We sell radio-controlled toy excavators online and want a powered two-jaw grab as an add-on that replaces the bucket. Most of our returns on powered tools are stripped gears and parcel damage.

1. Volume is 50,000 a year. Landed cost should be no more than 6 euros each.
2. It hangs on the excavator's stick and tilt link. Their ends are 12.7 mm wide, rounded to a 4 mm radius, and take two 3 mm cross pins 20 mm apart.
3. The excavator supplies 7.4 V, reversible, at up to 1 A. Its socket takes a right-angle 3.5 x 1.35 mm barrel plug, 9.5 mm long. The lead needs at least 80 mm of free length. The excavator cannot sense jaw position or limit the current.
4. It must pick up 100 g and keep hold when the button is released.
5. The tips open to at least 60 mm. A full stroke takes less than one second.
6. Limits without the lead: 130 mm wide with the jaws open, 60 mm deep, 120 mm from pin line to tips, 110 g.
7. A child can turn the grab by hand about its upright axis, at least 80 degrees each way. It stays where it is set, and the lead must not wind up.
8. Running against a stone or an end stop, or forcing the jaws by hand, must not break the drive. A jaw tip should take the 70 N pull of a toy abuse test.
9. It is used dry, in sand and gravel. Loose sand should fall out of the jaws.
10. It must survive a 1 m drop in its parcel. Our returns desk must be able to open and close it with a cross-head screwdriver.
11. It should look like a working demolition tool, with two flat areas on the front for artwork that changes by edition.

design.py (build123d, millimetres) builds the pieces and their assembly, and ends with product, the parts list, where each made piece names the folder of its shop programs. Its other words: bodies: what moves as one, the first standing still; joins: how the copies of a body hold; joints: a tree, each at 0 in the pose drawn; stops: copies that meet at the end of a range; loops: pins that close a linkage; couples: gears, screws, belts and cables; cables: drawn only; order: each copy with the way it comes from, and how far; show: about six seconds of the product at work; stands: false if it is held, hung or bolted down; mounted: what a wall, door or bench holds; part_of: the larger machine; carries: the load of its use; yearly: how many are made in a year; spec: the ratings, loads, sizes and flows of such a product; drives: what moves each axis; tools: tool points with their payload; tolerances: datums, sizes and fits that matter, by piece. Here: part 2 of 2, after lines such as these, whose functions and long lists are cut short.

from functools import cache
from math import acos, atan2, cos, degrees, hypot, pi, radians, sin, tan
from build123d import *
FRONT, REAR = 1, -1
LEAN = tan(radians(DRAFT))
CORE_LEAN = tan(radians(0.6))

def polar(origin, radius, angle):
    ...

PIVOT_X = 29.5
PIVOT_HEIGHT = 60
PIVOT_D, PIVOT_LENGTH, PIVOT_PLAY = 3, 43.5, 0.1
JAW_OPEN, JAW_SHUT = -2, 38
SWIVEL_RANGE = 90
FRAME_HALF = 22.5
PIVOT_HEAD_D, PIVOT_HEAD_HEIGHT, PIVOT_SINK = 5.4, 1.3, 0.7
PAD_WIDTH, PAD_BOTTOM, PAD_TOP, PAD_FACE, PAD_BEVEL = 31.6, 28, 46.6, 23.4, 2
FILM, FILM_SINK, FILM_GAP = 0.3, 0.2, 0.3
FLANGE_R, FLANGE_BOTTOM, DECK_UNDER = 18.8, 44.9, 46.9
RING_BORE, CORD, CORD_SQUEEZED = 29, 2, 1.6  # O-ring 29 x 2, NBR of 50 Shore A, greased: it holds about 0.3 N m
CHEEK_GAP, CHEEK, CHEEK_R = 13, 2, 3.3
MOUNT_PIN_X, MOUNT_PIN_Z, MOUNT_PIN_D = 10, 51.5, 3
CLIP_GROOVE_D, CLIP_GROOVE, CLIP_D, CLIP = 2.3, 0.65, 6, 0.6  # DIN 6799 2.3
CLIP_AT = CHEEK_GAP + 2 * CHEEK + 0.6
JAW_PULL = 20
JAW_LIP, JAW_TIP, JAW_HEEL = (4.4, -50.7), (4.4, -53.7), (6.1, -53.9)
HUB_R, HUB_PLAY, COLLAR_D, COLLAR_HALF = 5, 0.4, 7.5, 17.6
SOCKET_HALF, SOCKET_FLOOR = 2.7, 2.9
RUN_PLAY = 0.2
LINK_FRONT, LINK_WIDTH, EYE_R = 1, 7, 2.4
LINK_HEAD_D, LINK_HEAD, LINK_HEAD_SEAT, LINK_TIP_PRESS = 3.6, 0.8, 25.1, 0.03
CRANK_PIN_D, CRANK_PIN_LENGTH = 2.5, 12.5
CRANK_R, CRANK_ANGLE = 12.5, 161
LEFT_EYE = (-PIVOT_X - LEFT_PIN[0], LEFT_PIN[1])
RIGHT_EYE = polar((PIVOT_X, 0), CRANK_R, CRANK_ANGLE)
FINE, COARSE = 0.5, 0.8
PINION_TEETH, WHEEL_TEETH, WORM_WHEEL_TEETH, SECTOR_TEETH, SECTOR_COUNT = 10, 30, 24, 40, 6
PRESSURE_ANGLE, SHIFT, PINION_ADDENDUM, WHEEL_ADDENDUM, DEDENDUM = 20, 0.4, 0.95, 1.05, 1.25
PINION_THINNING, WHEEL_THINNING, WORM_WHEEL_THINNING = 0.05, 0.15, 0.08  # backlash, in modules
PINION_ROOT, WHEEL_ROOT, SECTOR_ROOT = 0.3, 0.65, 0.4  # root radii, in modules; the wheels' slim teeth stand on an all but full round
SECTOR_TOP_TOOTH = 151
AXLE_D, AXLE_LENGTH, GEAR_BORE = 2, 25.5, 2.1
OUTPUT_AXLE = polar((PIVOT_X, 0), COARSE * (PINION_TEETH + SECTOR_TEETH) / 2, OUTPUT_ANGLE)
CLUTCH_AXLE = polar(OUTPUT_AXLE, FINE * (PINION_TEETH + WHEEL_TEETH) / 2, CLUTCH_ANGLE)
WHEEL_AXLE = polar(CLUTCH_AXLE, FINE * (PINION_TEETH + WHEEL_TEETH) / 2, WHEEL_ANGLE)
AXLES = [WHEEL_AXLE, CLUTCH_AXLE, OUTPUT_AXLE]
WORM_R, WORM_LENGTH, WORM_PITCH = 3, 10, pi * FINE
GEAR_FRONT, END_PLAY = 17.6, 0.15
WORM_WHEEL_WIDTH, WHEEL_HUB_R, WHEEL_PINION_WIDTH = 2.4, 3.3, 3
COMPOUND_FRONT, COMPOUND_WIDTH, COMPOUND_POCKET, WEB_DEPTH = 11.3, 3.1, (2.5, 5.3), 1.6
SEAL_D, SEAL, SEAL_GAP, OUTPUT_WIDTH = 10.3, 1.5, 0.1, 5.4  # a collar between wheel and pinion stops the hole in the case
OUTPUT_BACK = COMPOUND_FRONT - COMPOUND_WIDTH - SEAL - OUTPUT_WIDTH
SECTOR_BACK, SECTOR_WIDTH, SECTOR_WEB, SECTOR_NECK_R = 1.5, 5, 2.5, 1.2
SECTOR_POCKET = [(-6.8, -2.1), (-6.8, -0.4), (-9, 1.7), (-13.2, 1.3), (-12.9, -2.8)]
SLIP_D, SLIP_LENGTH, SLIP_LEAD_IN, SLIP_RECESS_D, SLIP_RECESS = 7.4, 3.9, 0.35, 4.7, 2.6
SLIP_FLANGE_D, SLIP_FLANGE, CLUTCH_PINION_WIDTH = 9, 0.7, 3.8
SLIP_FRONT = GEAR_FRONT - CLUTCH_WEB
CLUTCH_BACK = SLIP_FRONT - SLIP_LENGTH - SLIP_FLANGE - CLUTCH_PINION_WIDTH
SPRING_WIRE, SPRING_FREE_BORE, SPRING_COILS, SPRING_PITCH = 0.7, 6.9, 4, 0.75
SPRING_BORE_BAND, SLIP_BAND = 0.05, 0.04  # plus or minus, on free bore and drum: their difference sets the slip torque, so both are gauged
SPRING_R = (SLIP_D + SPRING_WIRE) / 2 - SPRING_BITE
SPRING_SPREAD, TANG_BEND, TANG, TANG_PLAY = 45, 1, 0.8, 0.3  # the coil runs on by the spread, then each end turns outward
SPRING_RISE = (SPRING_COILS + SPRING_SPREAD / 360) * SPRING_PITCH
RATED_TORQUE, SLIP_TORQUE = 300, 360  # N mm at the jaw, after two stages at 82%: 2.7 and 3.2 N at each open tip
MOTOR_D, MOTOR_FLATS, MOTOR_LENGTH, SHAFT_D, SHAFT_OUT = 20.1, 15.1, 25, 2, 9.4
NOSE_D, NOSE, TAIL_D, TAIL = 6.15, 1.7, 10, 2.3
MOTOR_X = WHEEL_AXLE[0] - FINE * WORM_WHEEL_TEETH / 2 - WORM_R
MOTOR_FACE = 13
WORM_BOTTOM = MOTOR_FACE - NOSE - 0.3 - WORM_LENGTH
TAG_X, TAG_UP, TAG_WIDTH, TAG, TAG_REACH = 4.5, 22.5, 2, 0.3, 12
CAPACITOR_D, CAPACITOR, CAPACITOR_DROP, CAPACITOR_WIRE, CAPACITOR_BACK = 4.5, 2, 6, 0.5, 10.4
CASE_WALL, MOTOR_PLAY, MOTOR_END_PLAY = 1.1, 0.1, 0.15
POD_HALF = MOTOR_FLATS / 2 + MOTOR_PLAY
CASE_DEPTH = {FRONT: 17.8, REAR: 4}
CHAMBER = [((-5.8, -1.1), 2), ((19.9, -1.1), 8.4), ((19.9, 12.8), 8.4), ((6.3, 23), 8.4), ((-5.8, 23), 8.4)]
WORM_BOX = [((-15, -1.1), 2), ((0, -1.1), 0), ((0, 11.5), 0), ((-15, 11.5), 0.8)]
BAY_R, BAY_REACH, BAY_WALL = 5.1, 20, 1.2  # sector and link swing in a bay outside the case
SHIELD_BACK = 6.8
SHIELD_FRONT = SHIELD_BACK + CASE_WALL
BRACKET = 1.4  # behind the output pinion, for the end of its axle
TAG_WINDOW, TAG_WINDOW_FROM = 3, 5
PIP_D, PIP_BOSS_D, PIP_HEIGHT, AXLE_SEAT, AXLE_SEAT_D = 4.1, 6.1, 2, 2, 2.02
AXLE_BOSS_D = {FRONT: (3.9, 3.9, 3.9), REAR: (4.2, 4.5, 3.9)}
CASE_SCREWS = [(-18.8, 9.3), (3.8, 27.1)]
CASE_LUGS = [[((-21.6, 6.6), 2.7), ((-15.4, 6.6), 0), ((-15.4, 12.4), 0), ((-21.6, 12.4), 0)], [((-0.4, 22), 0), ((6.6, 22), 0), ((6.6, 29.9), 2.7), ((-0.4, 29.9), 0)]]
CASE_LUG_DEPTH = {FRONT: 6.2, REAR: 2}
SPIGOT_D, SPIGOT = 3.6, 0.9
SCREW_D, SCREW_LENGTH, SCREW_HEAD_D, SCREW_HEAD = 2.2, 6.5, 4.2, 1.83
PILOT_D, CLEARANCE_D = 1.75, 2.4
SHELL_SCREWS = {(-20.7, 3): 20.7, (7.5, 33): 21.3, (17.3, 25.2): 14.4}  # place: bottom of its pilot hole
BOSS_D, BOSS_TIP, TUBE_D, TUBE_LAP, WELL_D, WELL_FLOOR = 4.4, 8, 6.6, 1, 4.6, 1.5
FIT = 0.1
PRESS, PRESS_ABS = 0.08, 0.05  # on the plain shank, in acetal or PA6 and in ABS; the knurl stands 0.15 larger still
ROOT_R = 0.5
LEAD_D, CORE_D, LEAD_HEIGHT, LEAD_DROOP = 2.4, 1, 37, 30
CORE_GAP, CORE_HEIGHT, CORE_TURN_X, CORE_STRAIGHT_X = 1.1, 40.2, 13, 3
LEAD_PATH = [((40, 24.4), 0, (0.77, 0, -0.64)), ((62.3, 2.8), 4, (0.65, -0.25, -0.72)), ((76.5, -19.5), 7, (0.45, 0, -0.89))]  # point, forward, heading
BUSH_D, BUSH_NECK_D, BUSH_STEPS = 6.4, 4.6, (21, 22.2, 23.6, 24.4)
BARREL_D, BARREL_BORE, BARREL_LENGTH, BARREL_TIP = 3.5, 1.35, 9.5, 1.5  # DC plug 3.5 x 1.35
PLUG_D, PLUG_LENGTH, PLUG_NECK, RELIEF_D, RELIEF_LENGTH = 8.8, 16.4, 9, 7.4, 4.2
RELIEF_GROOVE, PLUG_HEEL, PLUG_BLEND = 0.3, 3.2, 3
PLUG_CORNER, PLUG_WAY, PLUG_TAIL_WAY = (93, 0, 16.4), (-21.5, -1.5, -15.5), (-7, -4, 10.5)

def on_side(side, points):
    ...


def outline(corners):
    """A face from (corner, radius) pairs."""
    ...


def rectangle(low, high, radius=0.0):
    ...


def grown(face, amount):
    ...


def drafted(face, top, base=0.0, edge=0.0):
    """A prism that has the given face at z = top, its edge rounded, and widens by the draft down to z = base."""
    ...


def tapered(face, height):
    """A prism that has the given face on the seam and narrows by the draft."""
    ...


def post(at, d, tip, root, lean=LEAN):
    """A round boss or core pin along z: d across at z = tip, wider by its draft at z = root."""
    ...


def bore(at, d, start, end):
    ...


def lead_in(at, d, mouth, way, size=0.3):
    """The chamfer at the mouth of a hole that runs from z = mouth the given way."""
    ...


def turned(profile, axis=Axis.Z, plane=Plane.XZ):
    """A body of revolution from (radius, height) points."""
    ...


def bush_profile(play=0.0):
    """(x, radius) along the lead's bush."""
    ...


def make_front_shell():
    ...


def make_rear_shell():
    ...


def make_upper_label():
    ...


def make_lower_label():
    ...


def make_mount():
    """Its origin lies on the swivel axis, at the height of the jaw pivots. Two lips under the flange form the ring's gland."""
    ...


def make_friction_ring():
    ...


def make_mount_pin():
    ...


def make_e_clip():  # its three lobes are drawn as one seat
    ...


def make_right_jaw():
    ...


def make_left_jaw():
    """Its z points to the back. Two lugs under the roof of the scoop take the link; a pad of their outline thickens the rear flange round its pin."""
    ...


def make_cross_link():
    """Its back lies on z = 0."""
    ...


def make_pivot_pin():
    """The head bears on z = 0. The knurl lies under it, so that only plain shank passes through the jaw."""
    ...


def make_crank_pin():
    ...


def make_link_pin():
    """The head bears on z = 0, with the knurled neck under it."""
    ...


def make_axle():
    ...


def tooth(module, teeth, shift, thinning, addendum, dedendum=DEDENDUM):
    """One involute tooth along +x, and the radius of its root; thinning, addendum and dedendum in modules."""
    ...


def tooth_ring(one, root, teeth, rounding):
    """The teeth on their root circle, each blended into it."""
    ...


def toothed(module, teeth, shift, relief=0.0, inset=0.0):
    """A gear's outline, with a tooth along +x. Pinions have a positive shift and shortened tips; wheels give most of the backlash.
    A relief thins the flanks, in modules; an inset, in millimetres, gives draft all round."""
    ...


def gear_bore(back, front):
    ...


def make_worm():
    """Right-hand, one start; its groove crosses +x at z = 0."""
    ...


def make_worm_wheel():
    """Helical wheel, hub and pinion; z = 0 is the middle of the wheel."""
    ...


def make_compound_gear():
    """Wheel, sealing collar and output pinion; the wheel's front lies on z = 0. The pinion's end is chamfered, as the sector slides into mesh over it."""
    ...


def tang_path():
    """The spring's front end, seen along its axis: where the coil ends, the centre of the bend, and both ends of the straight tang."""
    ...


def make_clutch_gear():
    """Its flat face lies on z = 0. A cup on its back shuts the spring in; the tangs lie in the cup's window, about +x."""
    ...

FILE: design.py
@cache
def make_clutch_pinion():
    """Drum, flange and pinion; the drum's end lies on z = 0, and its chamfer opens the spring as that is pushed on."""
    r, recess, flange, back = SLIP_D / 2, SLIP_RECESS_D / 2, SLIP_FLANGE_D / 2, -SLIP_LENGTH - SLIP_FLANGE
    lean, end = (SLIP_LENGTH - SLIP_LEAD_IN) * CORE_LEAN / 2, back - CLUTCH_PINION_WIDTH
    with BuildPart() as pinion:
        loft([Pos(0, 0, z) * toothed(FINE, PINION_TEETH, SHIFT, inset=(back - z) * CORE_LEAN) for z in (back, end)], ruled=True)
        add(turned([(0, back), (flange, back), (flange, -SLIP_LENGTH), (r + lean, -SLIP_LENGTH), (r - lean, -SLIP_LEAD_IN), (r - SLIP_LEAD_IN, 0),
                    (recess + 0.1, 0), (recess, -SLIP_RECESS), (0, -SLIP_RECESS)]))
        add(gear_bore(end, -SLIP_RECESS), mode=Mode.SUBTRACT)
    return pinion.part


@cache
def make_clutch_spring():
    """As it sits on the drum, wound right-handed from z = 0."""
    end, _, start, tip = tang_path()
    with BuildPart() as spring:
        for way, z in ((-1, 0), (1, SPRING_RISE)):
            points = [(x, way * y, z) for x, y in (end, start, tip)]
            with BuildLine() as tang:
                straight = Line(points[1], points[2])
                TangentArc(points[1], points[0], tangent=-(straight % 0))
            with BuildSketch(Plane(points[2], z_dir=straight % 0)):
                Circle(SPRING_WIRE / 2)
            sweep()
        with BuildLine():
            coil = Helix(SPRING_PITCH, SPRING_RISE, SPRING_R)
        with BuildSketch(Plane.XZ):
            with Locations((SPRING_R, 0)):
                Circle(SPRING_WIRE / 2)
        add(Rot(0, 0, -SPRING_SPREAD / 2) * sweep(is_frenet=True, mode=Mode.PRIVATE))
    return spring.part


@cache
def make_sector():
    """About the right pivot, standing open; its back lies on z = 0. The tongue is pressed into the hub's socket, down to its floor."""
    one, root = tooth(COARSE, SECTOR_TEETH, -SHIFT, WHEEL_THINNING, 1)
    step = 360 / SECTOR_TEETH
    first, last = SECTOR_TOP_TOOTH - step / 3, SECTOR_TOP_TOOTH + step * (SECTOR_COUNT - 1) + step / 3
    tongue = lambda x, way: polar(polar((0, 0), x, JAW_PULL), SOCKET_HALF + (SOCKET_FLOOR - x) * LEAN + PRESS_ABS / 2, JAW_PULL + 90 * way)
    with BuildPart() as sector:
        with BuildSketch() as side:
            fan = [polar((0, 0), r, angle) for r, angle in [(root + 0.1, first), (2 * root, first), (2 * root, last), (root + 0.1, last), (CRANK_R, last + 1)]]
            Polygon(*fan, tongue(-1, -1), tongue(SOCKET_FLOOR, -1), tongue(SOCKET_FLOOR, 1), tongue(-HUB_R, 1), align=None)
            fillet(side.vertices().sort_by_distance((*tongue(-HUB_R, 1), 0))[0], SECTOR_NECK_R)
            chamfer([side.vertices().sort_by_distance((*tongue(SOCKET_FLOOR, way), 0))[0] for way in (1, -1)], 0.4)
            add(tooth_ring(one, root, SECTOR_TEETH, COARSE * SECTOR_ROOT), rotation=SECTOR_TOP_TOOTH, mode=Mode.INTERSECT)
        extrude(amount=SECTOR_WIDTH)
        crank = polar((0, 0), CRANK_R, CRANK_ANGLE)
        add([bore(crank, CRANK_PIN_D - PRESS, 0, SECTOR_WIDTH), lead_in(crank, CRANK_PIN_D - PRESS, 0, 1, 0.2)], mode=Mode.SUBTRACT)
        add([bore((0, 0), PIVOT_D + RUN_PLAY, 0, SECTOR_WIDTH), lead_in((0, 0), PIVOT_D + RUN_PLAY, SECTOR_WIDTH, -1, 0.2)], mode=Mode.SUBTRACT)
        add(drafted(outline([(corner, ROOT_R) for corner in SECTOR_POCKET]), SECTOR_WIDTH - SECTOR_WEB), mode=Mode.SUBTRACT)
    return sector.part


# ---------------------------------------------------------------- gear case

TURNED_OVER = Rot(0, 180, 0)


def chambers(side, wall=0):
    """The room for the spur gears and the shallow one for the worm; with walls, their outside."""
    rooms = [(CHAMBER, CASE_DEPTH[side]), (WORM_BOX, CASE_DEPTH[REAR])]
    return [tapered(grown(outline([((side * x, y), r) for (x, y), r in corners]), wall), depth + wall) for corners, depth in rooms]


def pod(side, wall=0):
    """The cradle, which follows the motor's can: its hollow, or with walls its outside. The end walls take the worm's thrust."""
    end = MOTOR_END_PLAY + wall
    with BuildPart() as body:
        add(drafted(rectangle((side * MOTOR_X - MOTOR_D, MOTOR_FACE - end), (side * MOTOR_X + MOTOR_D, MOTOR_FACE + MOTOR_LENGTH + end)), POD_HALF + wall))
        with Locations(Location((side * MOTOR_X, MOTOR_FACE + MOTOR_LENGTH / 2, 0), (90, 0, 0))):
            Cylinder(MOTOR_D / 2 + MOTOR_PLAY + wall, 2 * MOTOR_LENGTH, mode=Mode.INTERSECT)
    return body.part


def bay(wall, top):
    """The corner that the case leaves free for sector and link, round the output pinion; as seen from the front."""
    (x, y), r = OUTPUT_AXLE, BAY_R + wall
    corners = [((x - r, y - BAY_REACH), 0), ((x + BAY_REACH, y - BAY_REACH), 0), ((x + BAY_REACH, y + r), 0), ((x - r, y + r), r)]
    return drafted(outline(corners), top, -POD_HALF)


def pinion_well():
    """The hole in the shield, through which the output pinion reaches the bay; as seen from the front."""
    return post(OUTPUT_AXLE, SEAL_D + 2 * SEAL_GAP, OUTPUT_BACK - END_PLAY, SHIELD_FRONT + 1, CORE_LEAN)


@cache
def case_skin(side):
    """The rear half reaches forward past the seam: a wall round the bay, and a shield over it, shut the gears in."""
    depth = CASE_DEPTH[side] + CASE_WALL
    pip = turned([(0, 0), (PIP_D / 2, 0), (PIP_D / 2, PIP_HEIGHT - 0.3), (PIP_D / 2 - 0.3, PIP_HEIGHT), (0, PIP_HEIGHT)])
    with BuildPart() as skin:
        add([*chambers(side, CASE_WALL), pod(side, CASE_WALL)])
        add([drafted(outline([((side * x, y), r) for (x, y), r in corners]), CASE_LUG_DEPTH[side]) for corners in CASE_LUGS])
        if side == REAR:
            (x, y), seat = OUTPUT_AXLE, OUTPUT_BACK - END_PLAY
            with BuildPart(mode=Mode.PRIVATE) as shield:
                add(chambers(FRONT, CASE_WALL)[0])
                add(bay(BAY_WALL, SHIELD_FRONT), mode=Mode.INTERSECT)
            with BuildPart(mode=Mode.PRIVATE) as bracket:
                extrude(Pos(0, 0, seat) * rectangle((x - SEAL_D, y), (x, y + SEAL_D)), amount=-BRACKET)
                add(bore(OUTPUT_AXLE, 2 * BAY_R + BAY_WALL, -depth, seat), mode=Mode.INTERSECT)
                add(post(OUTPUT_AXLE, PIP_D, -depth, seat, CORE_LEAN))
            add(TURNED_OVER * shield.part)
            add(TURNED_OVER * bay(0, SHIELD_BACK), mode=Mode.SUBTRACT)
            add(TURNED_OVER * bracket.part)
            add(TURNED_OVER * pinion_well(), mode=Mode.SUBTRACT)
        with Locations(*[(x, y, depth) for x, y in on_side(side, AXLES)]):
            add(pip)
    return skin.part


def case_half(side, boss_tips):
    depth = CASE_DEPTH[side]
    with BuildPart() as half:
        add(case_skin(side))
        with BuildPart(mode=Mode.SUBTRACT):
            add([*chambers(side), pod(side)])
            if side == FRONT:
                add(bay(BAY_WALL + FIT / 2, SHIELD_FRONT))
            else:
                add(TURNED_OVER * bay(BAY_WALL, SHIELD_FRONT), mode=Mode.SUBTRACT)
        for d, y in ((NOSE_D, MOTOR_FACE), (TAIL_D, MOTOR_FACE + MOTOR_LENGTH)):
            with Locations(Location((side * MOTOR_X, y, 0), (90, 0, 0))):
                Cylinder((d + FIT) / 2, 2 * TAIL + 1, mode=Mode.SUBTRACT)
        for at, d, tip in zip(on_side(side, AXLES), AXLE_BOSS_D[side], boss_tips):
            add(post(at, d, tip, depth + 0.1, CORE_LEAN))
            add([post(at, AXLE_SEAT_D, depth + AXLE_SEAT, tip, CORE_LEAN), lead_in(at, AXLE_SEAT_D, tip, 1, 0.25)], mode=Mode.SUBTRACT)
    return half.part


@cache
def make_front_case():
    with BuildPart() as case:
        add(case_half(FRONT, (GEAR_FRONT + END_PLAY, GEAR_FRONT + END_PLAY, COMPOUND_FRONT + END_PLAY)))
        for at in CASE_SCREWS:
            add(post(at, SPIGOT_D, -SPIGOT, 0, lean=0.1))
            add([bore(at, PILOT_D, -SPIGOT, CASE_LUG_DEPTH[FRONT] - 1), lead_in(at, PILOT_D, -SPIGOT, 1, 0.1)], mode=Mode.SUBTRACT)
    return case.part


@cache
def make_rear_case():
    with BuildPart() as case:
        add(case_half(REAR, (WORM_WHEEL_WIDTH / 2 + END_PLAY, END_PLAY - CLUTCH_BACK, END_PLAY - OUTPUT_BACK)))
        for at in on_side(REAR, CASE_SCREWS):
            add([bore(at, CLEARANCE_D, 0, CASE_LUG_DEPTH[REAR]), post(at, SPIGOT_D + FIT, SPIGOT + FIT, 0, lean=0.1)], mode=Mode.SUBTRACT)
        half, y = TAG_X + TAG_WIDTH * 3 / 4, MOTOR_FACE + TAG_UP
        window = rectangle((-MOTOR_X - half, y - TAG_WINDOW / 2), (-MOTOR_X + half, y + TAG_WINDOW / 2), 0.5)
        extrude(Pos(0, 0, TAG_WINDOW_FROM) * window, amount=POD_HALF, mode=Mode.SUBTRACT)
    return case.part


# ---------------------------------------------------------------- bought parts


def make_motor():
    """Size 130; the front face lies on z = 0, the can above it, the tags at the back."""
    with BuildPart() as motor:
        with BuildSketch():
            Circle(MOTOR_D / 2)
            Rectangle(MOTOR_D, MOTOR_FLATS, mode=Mode.INTERSECT)
        extrude(amount=MOTOR_LENGTH)
        add([bore((0, 0), NOSE_D, -NOSE, 0), bore((0, 0), TAIL_D, MOTOR_LENGTH, MOTOR_LENGTH + TAIL)])
        with Locations(*[(x, TAG_REACH / 2, TAG_UP) for x in (TAG_X, -TAG_X)]):
            Box(TAG_WIDTH, TAG_REACH, TAG)
        add(bore((0, 0), SHAFT_D + 0.06, -NOSE, MOTOR_LENGTH + 1), mode=Mode.SUBTRACT)
    return motor.part


def make_motor_shaft():
    return bore((0, 0), SHAFT_D, -SHAFT_OUT, MOTOR_LENGTH + 0.9)


def make_capacitor():
    """A ceramic disc; its leads end on z = 0."""
    with BuildPart() as capacitor:
        with Locations(Location((0, 0, -CAPACITOR_DROP), (90, 0, 0))):
            Cylinder(CAPACITOR_D / 2, CAPACITOR)
        fillet(capacitor.edges().filter_by(GeomType.CIRCLE), 0.7)
        for way in (1, -1):
            with BuildLine(Plane.XZ) as wire:
                FilletPolyline((way, -CAPACITOR_DROP), (way * TAG_X, -CAPACITOR_DROP / 2), (way * TAG_X, 0), radius=1)
            with BuildSketch(Plane(wire.line @ 0, z_dir=wire.line % 0)):
                Circle(CAPACITOR_WIRE / 2)
            sweep()
    return capacitor.part


def make_screw():
    r = SCREW_D / 2
    with BuildPart() as screw:
        add(turned([(0, -SCREW_LENGTH), (0.2, -SCREW_LENGTH), (r, 0.8 * SCREW_D - SCREW_LENGTH), (r, 0), (SCREW_HEAD_D / 2, 0), (SCREW_HEAD_D / 2, SCREW_HEAD), (0, SCREW_HEAD)]))
        fillet(screw.edges().sort_by(Axis.Z)[-1], 0.75)
        with Locations(*[Location((0, 0, SCREW_HEAD), (0, 0, angle)) for angle in (0, 90)]):
            Box(SCREW_D, 0.5, 2, mode=Mode.SUBTRACT)
    return screw.part


def make_lead_bush():
    """Moulded on the lead, which runs through it at a slant."""
    with BuildPart() as bush:
        add(turned(bush_profile(), Axis.X, Plane.XY))
        with Locations(Location((sum(BUSH_STEPS[1:3]) / 2, 0, 0), (0, 90 + LEAD_DROOP, 0))):
            Cylinder(LEAD_D / 2, 2 * BUSH_D, mode=Mode.SUBTRACT)
    return bush.part


def make_plug_body():
    """The moulded elbow: the barrel leaves along +z, the lead along +x."""
    r = PLUG_D / 2
    with BuildPart() as plug:
        add(bore((0, 0), PLUG_D, -r, PLUG_LENGTH))
        fillet(plug.edges().sort_by(Axis.Z)[-1], 0.8)
        fillet(plug.edges().sort_by(Axis.Z)[0], PLUG_HEEL)
        rib = RELIEF_LENGTH / 5
        steps = [(PLUG_NECK + k * rib + end * rib, RELIEF_D / 2 - RELIEF_GROOVE * (k % 2)) for k in range(5) for end in (0, 1)]
        add(turned([(0, 0), (0, r - 0.1), (PLUG_NECK - 0.6, r - 0.1), *steps, (PLUG_NECK + RELIEF_LENGTH, LEAD_D / 2), (PLUG_NECK, LEAD_D / 2), (PLUG_NECK, 0)], Axis.X, Plane.XY))
        with BuildSketch(Plane.XY.offset(r + PLUG_BLEND)):
            Circle(r - 0.25)
        revolve(axis=Axis((r + PLUG_BLEND, 0, r + PLUG_BLEND), (0, -1, 0)), revolution_arc=90)
    return plug.part


def make_plug_barrel():
    r, end = BARREL_D / 2, BARREL_LENGTH - BARREL_TIP
    return turned([(BARREL_BORE / 2, 0), (r, 0), (r, end - 1.2), (r - 0.3, end - 0.8), (r, end - 0.4), (r, end), (BARREL_BORE / 2, end)])


def make_plug_tip():
    r = BARREL_D / 2
    return turned([(BARREL_BORE / 2, 0), (r, 0), (r, BARREL_TIP - 0.3), (r - 0.3, BARREL_TIP), (BARREL_BORE / 2, BARREL_TIP)])


# ---------------------------------------------------------------- places


def meshing(own, own_teeth, other, other_teeth, other_angle):
    """The angle at which a gear stands in mesh with another, whose first tooth is at other_angle."""
    way = degrees(atan2(own[1] - other[1], own[0] - other[0]))
    return way + 180 - (180 - other_teeth * (way - other_angle)) / own_teeth


def spot(point, front=0.0):
    """The place in the product of a point of the flat drawing."""
    return [point[0], -front, PIVOT_HEIGHT + point[1]]


def flat(point=(0, 0), front=0.0, angle=0.0, side=FRONT):
    return Location(spot(point, front), (90, 0, 0)) * Rot(0, 0 if side == FRONT else 180, 0) * Rot(0, 0, angle)


OUTPUT_TURN = meshing(OUTPUT_AXLE, PINION_TEETH, (PIVOT_X, 0), SECTOR_TEETH, SECTOR_TOP_TOOTH)
CLUTCH_TURN = meshing(CLUTCH_AXLE, PINION_TEETH, OUTPUT_AXLE, WHEEL_TEETH, OUTPUT_TURN)
WHEEL_TURN = meshing(WHEEL_AXLE, PINION_TEETH, CLUTCH_AXLE, WHEEL_TEETH, CLUTCH_TURN)
WORM_TURN = 360 * (WORM_BOTTOM - WHEEL_AXLE[1]) / WORM_PITCH + WORM_WHEEL_TEETH * (WHEEL_TURN - 180)
CENTRE = Location((0, 0, PIVOT_HEIGHT))
MOTOR_PLACE = Location(spot((MOTOR_X, MOTOR_FACE)))
PLUG_PLANE = Plane(PLUG_CORNER, x_dir=Vector(PLUG_WAY).cross(Vector(PLUG_TAIL_WAY)).cross(Vector(PLUG_WAY)), z_dir=PLUG_WAY)
CHEEK_OUTSIDE = CHEEK_GAP / 2 + CHEEK + 0.1

if __name__ == "__main__":
    screw, pivot_pin, axle, mount_pin, clip = make_screw(), make_pivot_pin(), make_axle(), make_mount_pin(), make_e_clip()
    mount_pins = [(MOUNT_PIN_X, MOUNT_PIN_Z), (-MOUNT_PIN_X, MOUNT_PIN_Z)]
    assembly = Compound(children=[
        CENTRE * make_mount(),  # Mount-1
        CENTRE * Pos(0, 0, FLANGE_BOTTOM - CORD_SQUEEZED / 2) * make_friction_ring(),  # Friction ring-1
        *[flat(at, CHEEK_OUTSIDE) * mount_pin for at in mount_pins],  # Mount pin
        *[flat(at, CHEEK_OUTSIDE - CLIP_AT - (CLIP + CLIP_GROOVE) / 2, -90) * clip for at in mount_pins],  # E-clip
        flat() * make_front_shell(),  # Front shell-1
        flat(side=REAR) * make_rear_shell(),  # Rear shell-1
        flat(front=PAD_FACE - FILM_SINK) * make_upper_label(),  # Upper label-1
        flat(front=FRAME_HALF - FILM_SINK) * make_lower_label(),  # Lower label-1
        *[flat(at, BOSS_TIP - WELL_FLOOR, side=REAR) * screw for at in SHELL_SCREWS],  # Screw
        *[flat(at, -CASE_LUG_DEPTH[REAR], side=REAR) * screw for at in CASE_SCREWS],  # Screw
        *[flat((x, 0), FRAME_HALF - PIVOT_SINK) * pivot_pin for x in (PIVOT_X, -PIVOT_X)],  # Pivot pin
        flat() * make_front_case(),  # Front gear case-1
        flat(side=REAR) * make_rear_case(),  # Rear gear case-1
        *[flat(at, CASE_DEPTH[FRONT] + AXLE_SEAT - AXLE_LENGTH) * axle for at in AXLES],  # Axle
        MOTOR_PLACE * make_motor(),  # Motor-1
        MOTOR_PLACE * make_motor_shaft(),  # Motor shaft-1
        MOTOR_PLACE * Pos(0, CAPACITOR_BACK, TAG_UP - TAG / 2) * make_capacitor(),  # Capacitor-1
        Location(spot((MOTOR_X, WORM_BOTTOM)), (0, 0, WORM_TURN % 360)) * make_worm(),  # Worm-1
        flat(WHEEL_AXLE, 0, WHEEL_TURN) * make_worm_wheel(),  # Worm wheel-1
        flat(CLUTCH_AXLE, GEAR_FRONT, CLUTCH_TURN) * make_clutch_gear(),  # Clutch gear-1
        flat(CLUTCH_AXLE, SLIP_FRONT - (SLIP_LENGTH + SPRING_RISE) / 2, CLUTCH_TURN) * make_clutch_spring(),  # Clutch spring-1
        flat(CLUTCH_AXLE, SLIP_FRONT, CLUTCH_TURN) * make_clutch_pinion(),  # Clutch pinion-1
        flat(OUTPUT_AXLE, COMPOUND_FRONT, OUTPUT_TURN) * make_compound_gear(),  # Compound gear-1
        flat((PIVOT_X, 0), SECTOR_BACK) * make_sector(),  # Sector-1
        flat((PIVOT_X, 0), 0, JAW_PULL) * make_right_jaw(),  # Right jaw-1
        flat((-PIVOT_X, 0), 0, JAW_PULL, REAR) * make_left_jaw(),  # Left jaw-1
        flat(front=LINK_FRONT - LINK_WIDTH) * make_cross_link(),  # Cross link-1
        flat(RIGHT_EYE, SECTOR_BACK + SECTOR_WIDTH - CRANK_PIN_LENGTH) * make_crank_pin(),  # Crank pin-1
        flat(LEFT_EYE, -LINK_HEAD_SEAT, side=REAR) * make_link_pin(),  # Link pin-1
        CENTRE * Pos(0, 0, LEAD_HEIGHT) * make_lead_bush(),  # Lead bush-1
        PLUG_PLANE.location * make_plug_body(),  # Plug body-1
        PLUG_PLANE.location * Pos(0, 0, PLUG_LENGTH) * make_plug_barrel(),  # Plug barrel-1
        PLUG_PLANE.location * Pos(0, 0, PLUG_LENGTH + BARREL_LENGTH - BARREL_TIP) * make_plug_tip(),  # Plug tip-1
    ])


def made(folder, material, finish, **more):
    return {"folder": folder, "material": material, "finish": finish, **more}


def hinge(name, on, moves, point, axis=(0, 1, 0), front=0.0, **more):
    return {"name": name, "type": "hinge", "on": on, "moves": moves, "at": spot(point, front), "axis": list(axis), **more}


def put(copies, way, travel):
    return {"put": copies if isinstance(copies, list) else [copies], "from": list(way), "travel": travel}


GREY, WHITE, CREAM = "#484945 plastic", "#f0efe8 plastic", "#e4dcc0 plastic"
MOTOR = "brushed DC motor, size 130, knurled 2 mm shaft, 3-12 V, 10000 rpm at 7.4 V, 0.9 A stall"
PLUG = "right-angle DC barrel plug 3.5 x 1.35, 12 V 1 A, moulded on a two-core lead"
BEHIND, BEFORE = (0, 1, 0), (0, -1, 0)
LEAD_WAY = [cos(radians(LEAD_DROOP)), 0, -sin(radians(LEAD_DROOP))]
LEAD_START = spot(polar((sum(BUSH_STEPS[1:3]) / 2, LEAD_HEIGHT), 2, 180 - LEAD_DROOP))
LEAD_END = PLUG_PLANE.from_local_coords((PLUG_NECK, 0, 0))


def core(finish, way):
    """One core of the lead: from the end of the jacket, over the screw tubes and behind the gear case, down onto its tag."""
    lane = TAG_REACH - CORE_D - way * CORE_GAP / 2
    tag_x, tag_top = MOTOR_X + way * TAG_X, MOTOR_FACE + TAG_UP + TAG / 2
    return {"d": CORE_D, "finish": finish, "through": [
        ["housing", list(Vector(LEAD_START) - Vector(0, way * CORE_GAP / 2, 0)), [-v for v in LEAD_WAY]],
        ["housing", spot((CORE_TURN_X, CORE_HEIGHT), -lane / 2), [-0.75, 0.66, 0]],
        ["housing", spot((CORE_STRAIGHT_X, CORE_HEIGHT), -lane), [-1, 0, 0]],
        ["housing", spot((tag_x + CORE_HEIGHT - tag_top, CORE_HEIGHT), -lane), [-1, 0, 0]],
        ["housing", spot((tag_x, tag_top), -lane), [0, 0, -1]]]}


product = {
    "name": "Powered two-jaw grab for a radio-controlled toy excavator",
    "yearly": 50000,
    "part_of": "radio-controlled toy excavator",
    "stands": False,
    "mounted": ["Mount-1"],
    "pieces": {
        "Mount": made("mount", "ABS", GREY),
        "Friction ring": {"bought": f"ORING {RING_BORE}x{CORD}", "material": "rubber NBR", "finish": "black rubber"},
        "Mount pin": made("mount_pin", "cold-heading steel C10C", "nickel"),
        "E-clip": {"bought": "DIN6799 2.3"},
        "Front shell": made("front_shell", "ABS", GREY),
        "Rear shell": made("rear_shell", "ABS", GREY),
        "Upper label": made("upper_label", "PET", "#a9a9b3 plastic"),
        "Lower label": made("lower_label", "PET", "#3d3535 plastic"),
        "Screw": {"bought": "TAPPING 2.2x6.5"},
        "Pivot pin": made("pivot_pin", "bolt steel 23MnB4", "blackened steel"),
        "Front gear case": made("front_gear_case", "ABS", CREAM),
        "Rear gear case": made("rear_gear_case", "ABS", CREAM),
        "Axle": made("axle", "stainless steel 304", "stainless steel"),
        "Motor": {"bought": MOTOR, "material": "steel", "finish": "zinc steel", "grams": 16},
        "Motor shaft": {"bought": MOTOR, "material": "steel", "finish": "stainless steel", "grams": 1},
        "Capacitor": {"bought": "ceramic disc capacitor 100 nF 50 V", "material": "ceramic", "finish": "#c8812e plastic", "grams": 0.1},
        "Worm": made("worm", "acetal (POM)", WHITE),
        "Worm wheel": made("worm_wheel", "PA6", CREAM),
        "Compound gear": made("compound_gear", "acetal (POM)", WHITE),
        "Clutch gear": made("clutch_gear", "acetal (POM)", WHITE),
        "Clutch pinion": made("clutch_pinion", "zinc", "nickel"),
        "Clutch spring": made("clutch_spring", "spring steel", "spring steel", flexible=True),
        "Sector": made("sector", "PA6", "black plastic"),
        "Right jaw": made("right_jaw", "ABS", GREY),
        "Left jaw": made("left_jaw", "ABS", GREY),
        "Cross link": made("cross_link", "zinc", "nickel"),
        "Crank pin": made("crank_pin", "cold-heading steel C10C", "nickel"),
        "Link pin": made("link_pin", "bolt steel 23MnB4", "nickel"),
        "Lead bush": {"bought": "strain-relief grommet, moulded on the 2.4 mm lead", "material": "PVC", "finish": "black rubber", "grams": 0.1},
        "Plug body": {"bought": PLUG, "material": "PVC", "finish": "#261d1d plastic", "grams": 2},
        "Plug barrel": {"bought": PLUG, "material": "brass", "finish": "nickel", "grams": 0.5},
        "Plug tip": {"bought": PLUG, "material": "acetal (POM)", "finish": "black plastic", "grams": 0.02},
    },
    "bodies": {
        "mount": ["Mount-1", "Friction ring-1", "Mount pin-1", "Mount pin-2", "E-clip-1", "E-clip-2"],
        # The plug hangs on the soft lead and goes into the excavator's arm; it is listed with the housing
        "housing": ["Front shell-1", "Rear shell-1", "Upper label-1", "Lower label-1", *[f"Screw-{k}" for k in range(1, 6)], "Pivot pin-1", "Pivot pin-2",
                    "Front gear case-1", "Rear gear case-1", "Axle-1", "Axle-2", "Axle-3", "Motor-1", "Capacitor-1",
                    "Lead bush-1", "Plug body-1", "Plug barrel-1", "Plug tip-1"],
        "right jaw": ["Right jaw-1", "Sector-1", "Crank pin-1"],
        "left jaw": ["Left jaw-1", "Link pin-1"],
        "link": ["Cross link-1"],
        # Gear and pinion turn as one only up to SLIP_TORQUE; beyond it the spring slides round on the drum
        "clutch": ["Clutch pinion-1", "Clutch gear-1", "Clutch spring-1"],
        "compound gear": ["Compound gear-1"],
        "worm wheel": ["Worm wheel-1"],
        "rotor": ["Motor shaft-1", "Worm-1"],
    },
    "joins": [
        ["Upper label-1", "Front shell-1", "glue"],
        ["Lower label-1", "Front shell-1", "glue"],
        *[[f"Pivot pin-{k}", "Front shell-1", "press"] for k in (1, 2)],
        ["Sector-1", "Right jaw-1", "press"],
        ["Crank pin-1", "Sector-1", "press"],
        ["Link pin-1", "Left jaw-1", "press"],
        ["Clutch spring-1", "Clutch pinion-1", "clamp"],
        ["Worm-1", "Motor shaft-1", "press"],
        ["Capacitor-1", "Motor-1", "solder"],
    ],
    "joints": [
        hinge("swivel", "mount", "housing", (0, FLANGE_BOTTOM), (0, 0, 1), range=[-SWIVEL_RANGE, SWIVEL_RANGE], holds_by=["Friction ring-1", "Front shell-1"]),
        hinge("right jaw", "housing", "right jaw", (PIVOT_X, 0), range=[JAW_OPEN, JAW_SHUT]),
        hinge("left jaw", "housing", "left jaw", (-PIVOT_X, 0), (0, -1, 0)),
        hinge("link", "right jaw", "link", RIGHT_EYE, front=LINK_FRONT - LINK_WIDTH / 2),
        hinge("compound gear", "housing", "compound gear", OUTPUT_AXLE, front=SECTOR_BACK + SECTOR_WIDTH / 2),
        hinge("clutch", "housing", "clutch", CLUTCH_AXLE, front=SLIP_FRONT - SLIP_LENGTH),
        hinge("worm wheel", "housing", "worm wheel", WHEEL_AXLE, front=GEAR_FRONT / 2),
        hinge("rotor", "housing", "rotor", (MOTOR_X, MOTOR_FACE), (0, 0, 1)),
    ],
    "loops": [{"between": ["link", "left jaw"], "at": spot(LEFT_EYE, LINK_FRONT - LINK_WIDTH / 2), "axis": [0, 1, 0]}],
    "couples": [
        {"follows": "compound gear", "drive": "right jaw", "ratio": -SECTOR_TEETH / PINION_TEETH, "between": ["Compound gear-1", "Sector-1"]},
        {"follows": "clutch", "drive": "compound gear", "ratio": -WHEEL_TEETH / PINION_TEETH, "between": ["Clutch pinion-1", "Compound gear-1"]},
        {"follows": "worm wheel", "drive": "clutch", "ratio": -WHEEL_TEETH / PINION_TEETH, "between": ["Worm wheel-1", "Clutch gear-1"]},
        {"follows": "rotor", "drive": "worm wheel", "ratio": -WORM_WHEEL_TEETH, "between": ["Worm-1", "Worm wheel-1"]},
    ],
    "stops": [
        {"joint": "right jaw", "at": JAW_SHUT, "between": ["Right jaw-1", "Left jaw-1"]},
        # A second heel meets the rear shell alike; the left jaw, forced further, lays the link's saddle against its own hub
        {"joint": "right jaw", "at": JAW_OPEN, "between": ["Right jaw-1", "Front shell-1"]},
        *[{"joint": "swivel", "at": way * SWIVEL_RANGE, "between": ["Mount-1", half]} for way, half in ((1, "Front shell-1"), (-1, "Rear shell-1"))],
    ],

    # 10000 rpm through 24 x 3 x 3 x 4 gives 70 degrees a second without load. The motor could give 1 N m here; the clutch sets both ratings.
    "drives": [{"joint": "right jaw", "by": ["Motor-1", "Motor shaft-1"], "rated": RATED_TORQUE / 1000, "peak": SLIP_TORQUE / 1000, "speed": 70, "brake": False}],
    "tools": [{"on": "Right jaw-1", "at": spot((PIVOT_X + JAW_TIP[0], JAW_TIP[1])), "payload_kg": 0.1}],
    # One rail: 7.4 V from the excavator's receiver board, whose H-bridge reverses it; 0.25 A running, 0.45 A while the clutch slips, 0.9 A at stall, on a 1 A plug.
    # Plug sleeve and centre -> two-core lead -> red and black cores -> the motor's two tags, with 100 nF across them.
    # There is no encoder, brake or board: the worm holds the jaws, the clutch limits them, and the transmitter's button or the plug cuts the drive.
    "cables": [
        {"d": LEAD_D, "finish": "black rubber", "through": [
            ["housing", LEAD_START, LEAD_WAY],
            *[["housing", spot(point, front), list(way)] for point, front, way in LEAD_PATH],
            ["housing", list(LEAD_END), list(-PLUG_PLANE.x_dir)]]},
        core("red plastic", 1),
        core("black plastic", -1),
    ],
    "order": [
        {"group": "motor", "steps": [{"put": ["Motor-1", "Motor shaft-1"]}, put("Worm-1", (0, 0, -1), 12)]},
        {"group": "slipper", "steps": [{"put": ["Clutch pinion-1"]}, put("Clutch spring-1", BEFORE, 8)]},
        # Axles, teeth and the clutch's drum get silicone grease before the case is shut
        {"group": "gearbox", "steps": [
            {"put": ["Front gear case-1"]},
            put(["Axle-1", "Axle-2", "Axle-3"], BEHIND, 30),
            put("Clutch gear-1", BEHIND, 30),
            put("@slipper", BEHIND, 30),
            put("Compound gear-1", BEHIND, 30),
            put("Worm wheel-1", BEHIND, 30),
            put("@motor", BEHIND, 25),
            put("Rear gear case-1", BEHIND, 25),
            put(["Screw-4", "Screw-5"], BEHIND, 20),
            put("Capacitor-1", BEHIND, 10)]},
        {"group": "sector jaw", "steps": [
            {"put": ["Sector-1"]},
            put("Crank pin-1", BEHIND, 15),
            put("Right jaw-1", (cos(radians(JAW_PULL)), 0, sin(radians(JAW_PULL))), 15)]},
        {"group": "link jaw", "steps": [
            {"put": ["Left jaw-1"]},
            put("Cross link-1", (cos(radians(JAW_PULL)), 0, -sin(radians(JAW_PULL))), 25),
            put("Link pin-1", BEHIND, 55)]},
        # The front shell lies on its face, and its pivot pins stand up as pilots for the jaws and the rear shell
        {"put": ["Front shell-1"]},
        put(["Pivot pin-1", "Pivot pin-2"], BEFORE, 50),
        put("@gearbox", BEHIND, 50),
        put("@sector jaw", BEHIND, 55),
        put("@link jaw", BEHIND, 55),
        {"group": "mount", "steps": [{"put": ["Mount-1"]}, put("Friction ring-1", (0, 0, -1), 10)]},
        put("@mount", BEHIND, 40),
        # Bush, lead and plug come as one, and the cores are soldered to the motor's tags before the bush is seated
        put("Lead bush-1", BEHIND, 10),
        put(["Plug body-1", "Plug barrel-1", "Plug tip-1"], (1, 0, 0), 30),
        put("Rear shell-1", BEHIND, 50),
        put(["Screw-1", "Screw-2", "Screw-3"], BEHIND, 45),
        put(["Upper label-1", "Lower label-1"], BEFORE, 10),
        put(["Mount pin-1", "Mount pin-2"], BEFORE, 25),
        put(["E-clip-1", "E-clip-2"], (0, 0, 1), 10),
    ],
    "show": [
        {"move": {"right jaw": JAW_SHUT}, "seconds": 0.9},
        {"move": {"right jaw": JAW_OPEN}, "seconds": 0.9},
        {"move": {"swivel": -60}, "seconds": 1.2},
        {"move": {"right jaw": JAW_SHUT}, "seconds": 0.9},
        {"move": {"swivel": 0}, "seconds": 1.2},
        {"move": {"right jaw": 0}, "seconds": 0.9},
    ],
    "tolerances": {"Clutch pinion": {"features": [{"at": [SLIP_D / 2, 0, -(SLIP_LEAD_IN + SLIP_LENGTH) / 2], "size": [-SLIP_BAND, SLIP_BAND]}]}},
    "carries": [{"on": ["Right jaw-1", "Left jaw-1"], "newtons": 1}],
    "spec": {
        "grams": 92,
        "volts": 7.4,
        "watts": 2,
        "work": [{"drive": "right jaw", "by": "motor", "out": "left jaw", "travel": JAW_SHUT, "newtons": RATED_TORQUE / 2, "rated": RATED_TORQUE}],
    },
}
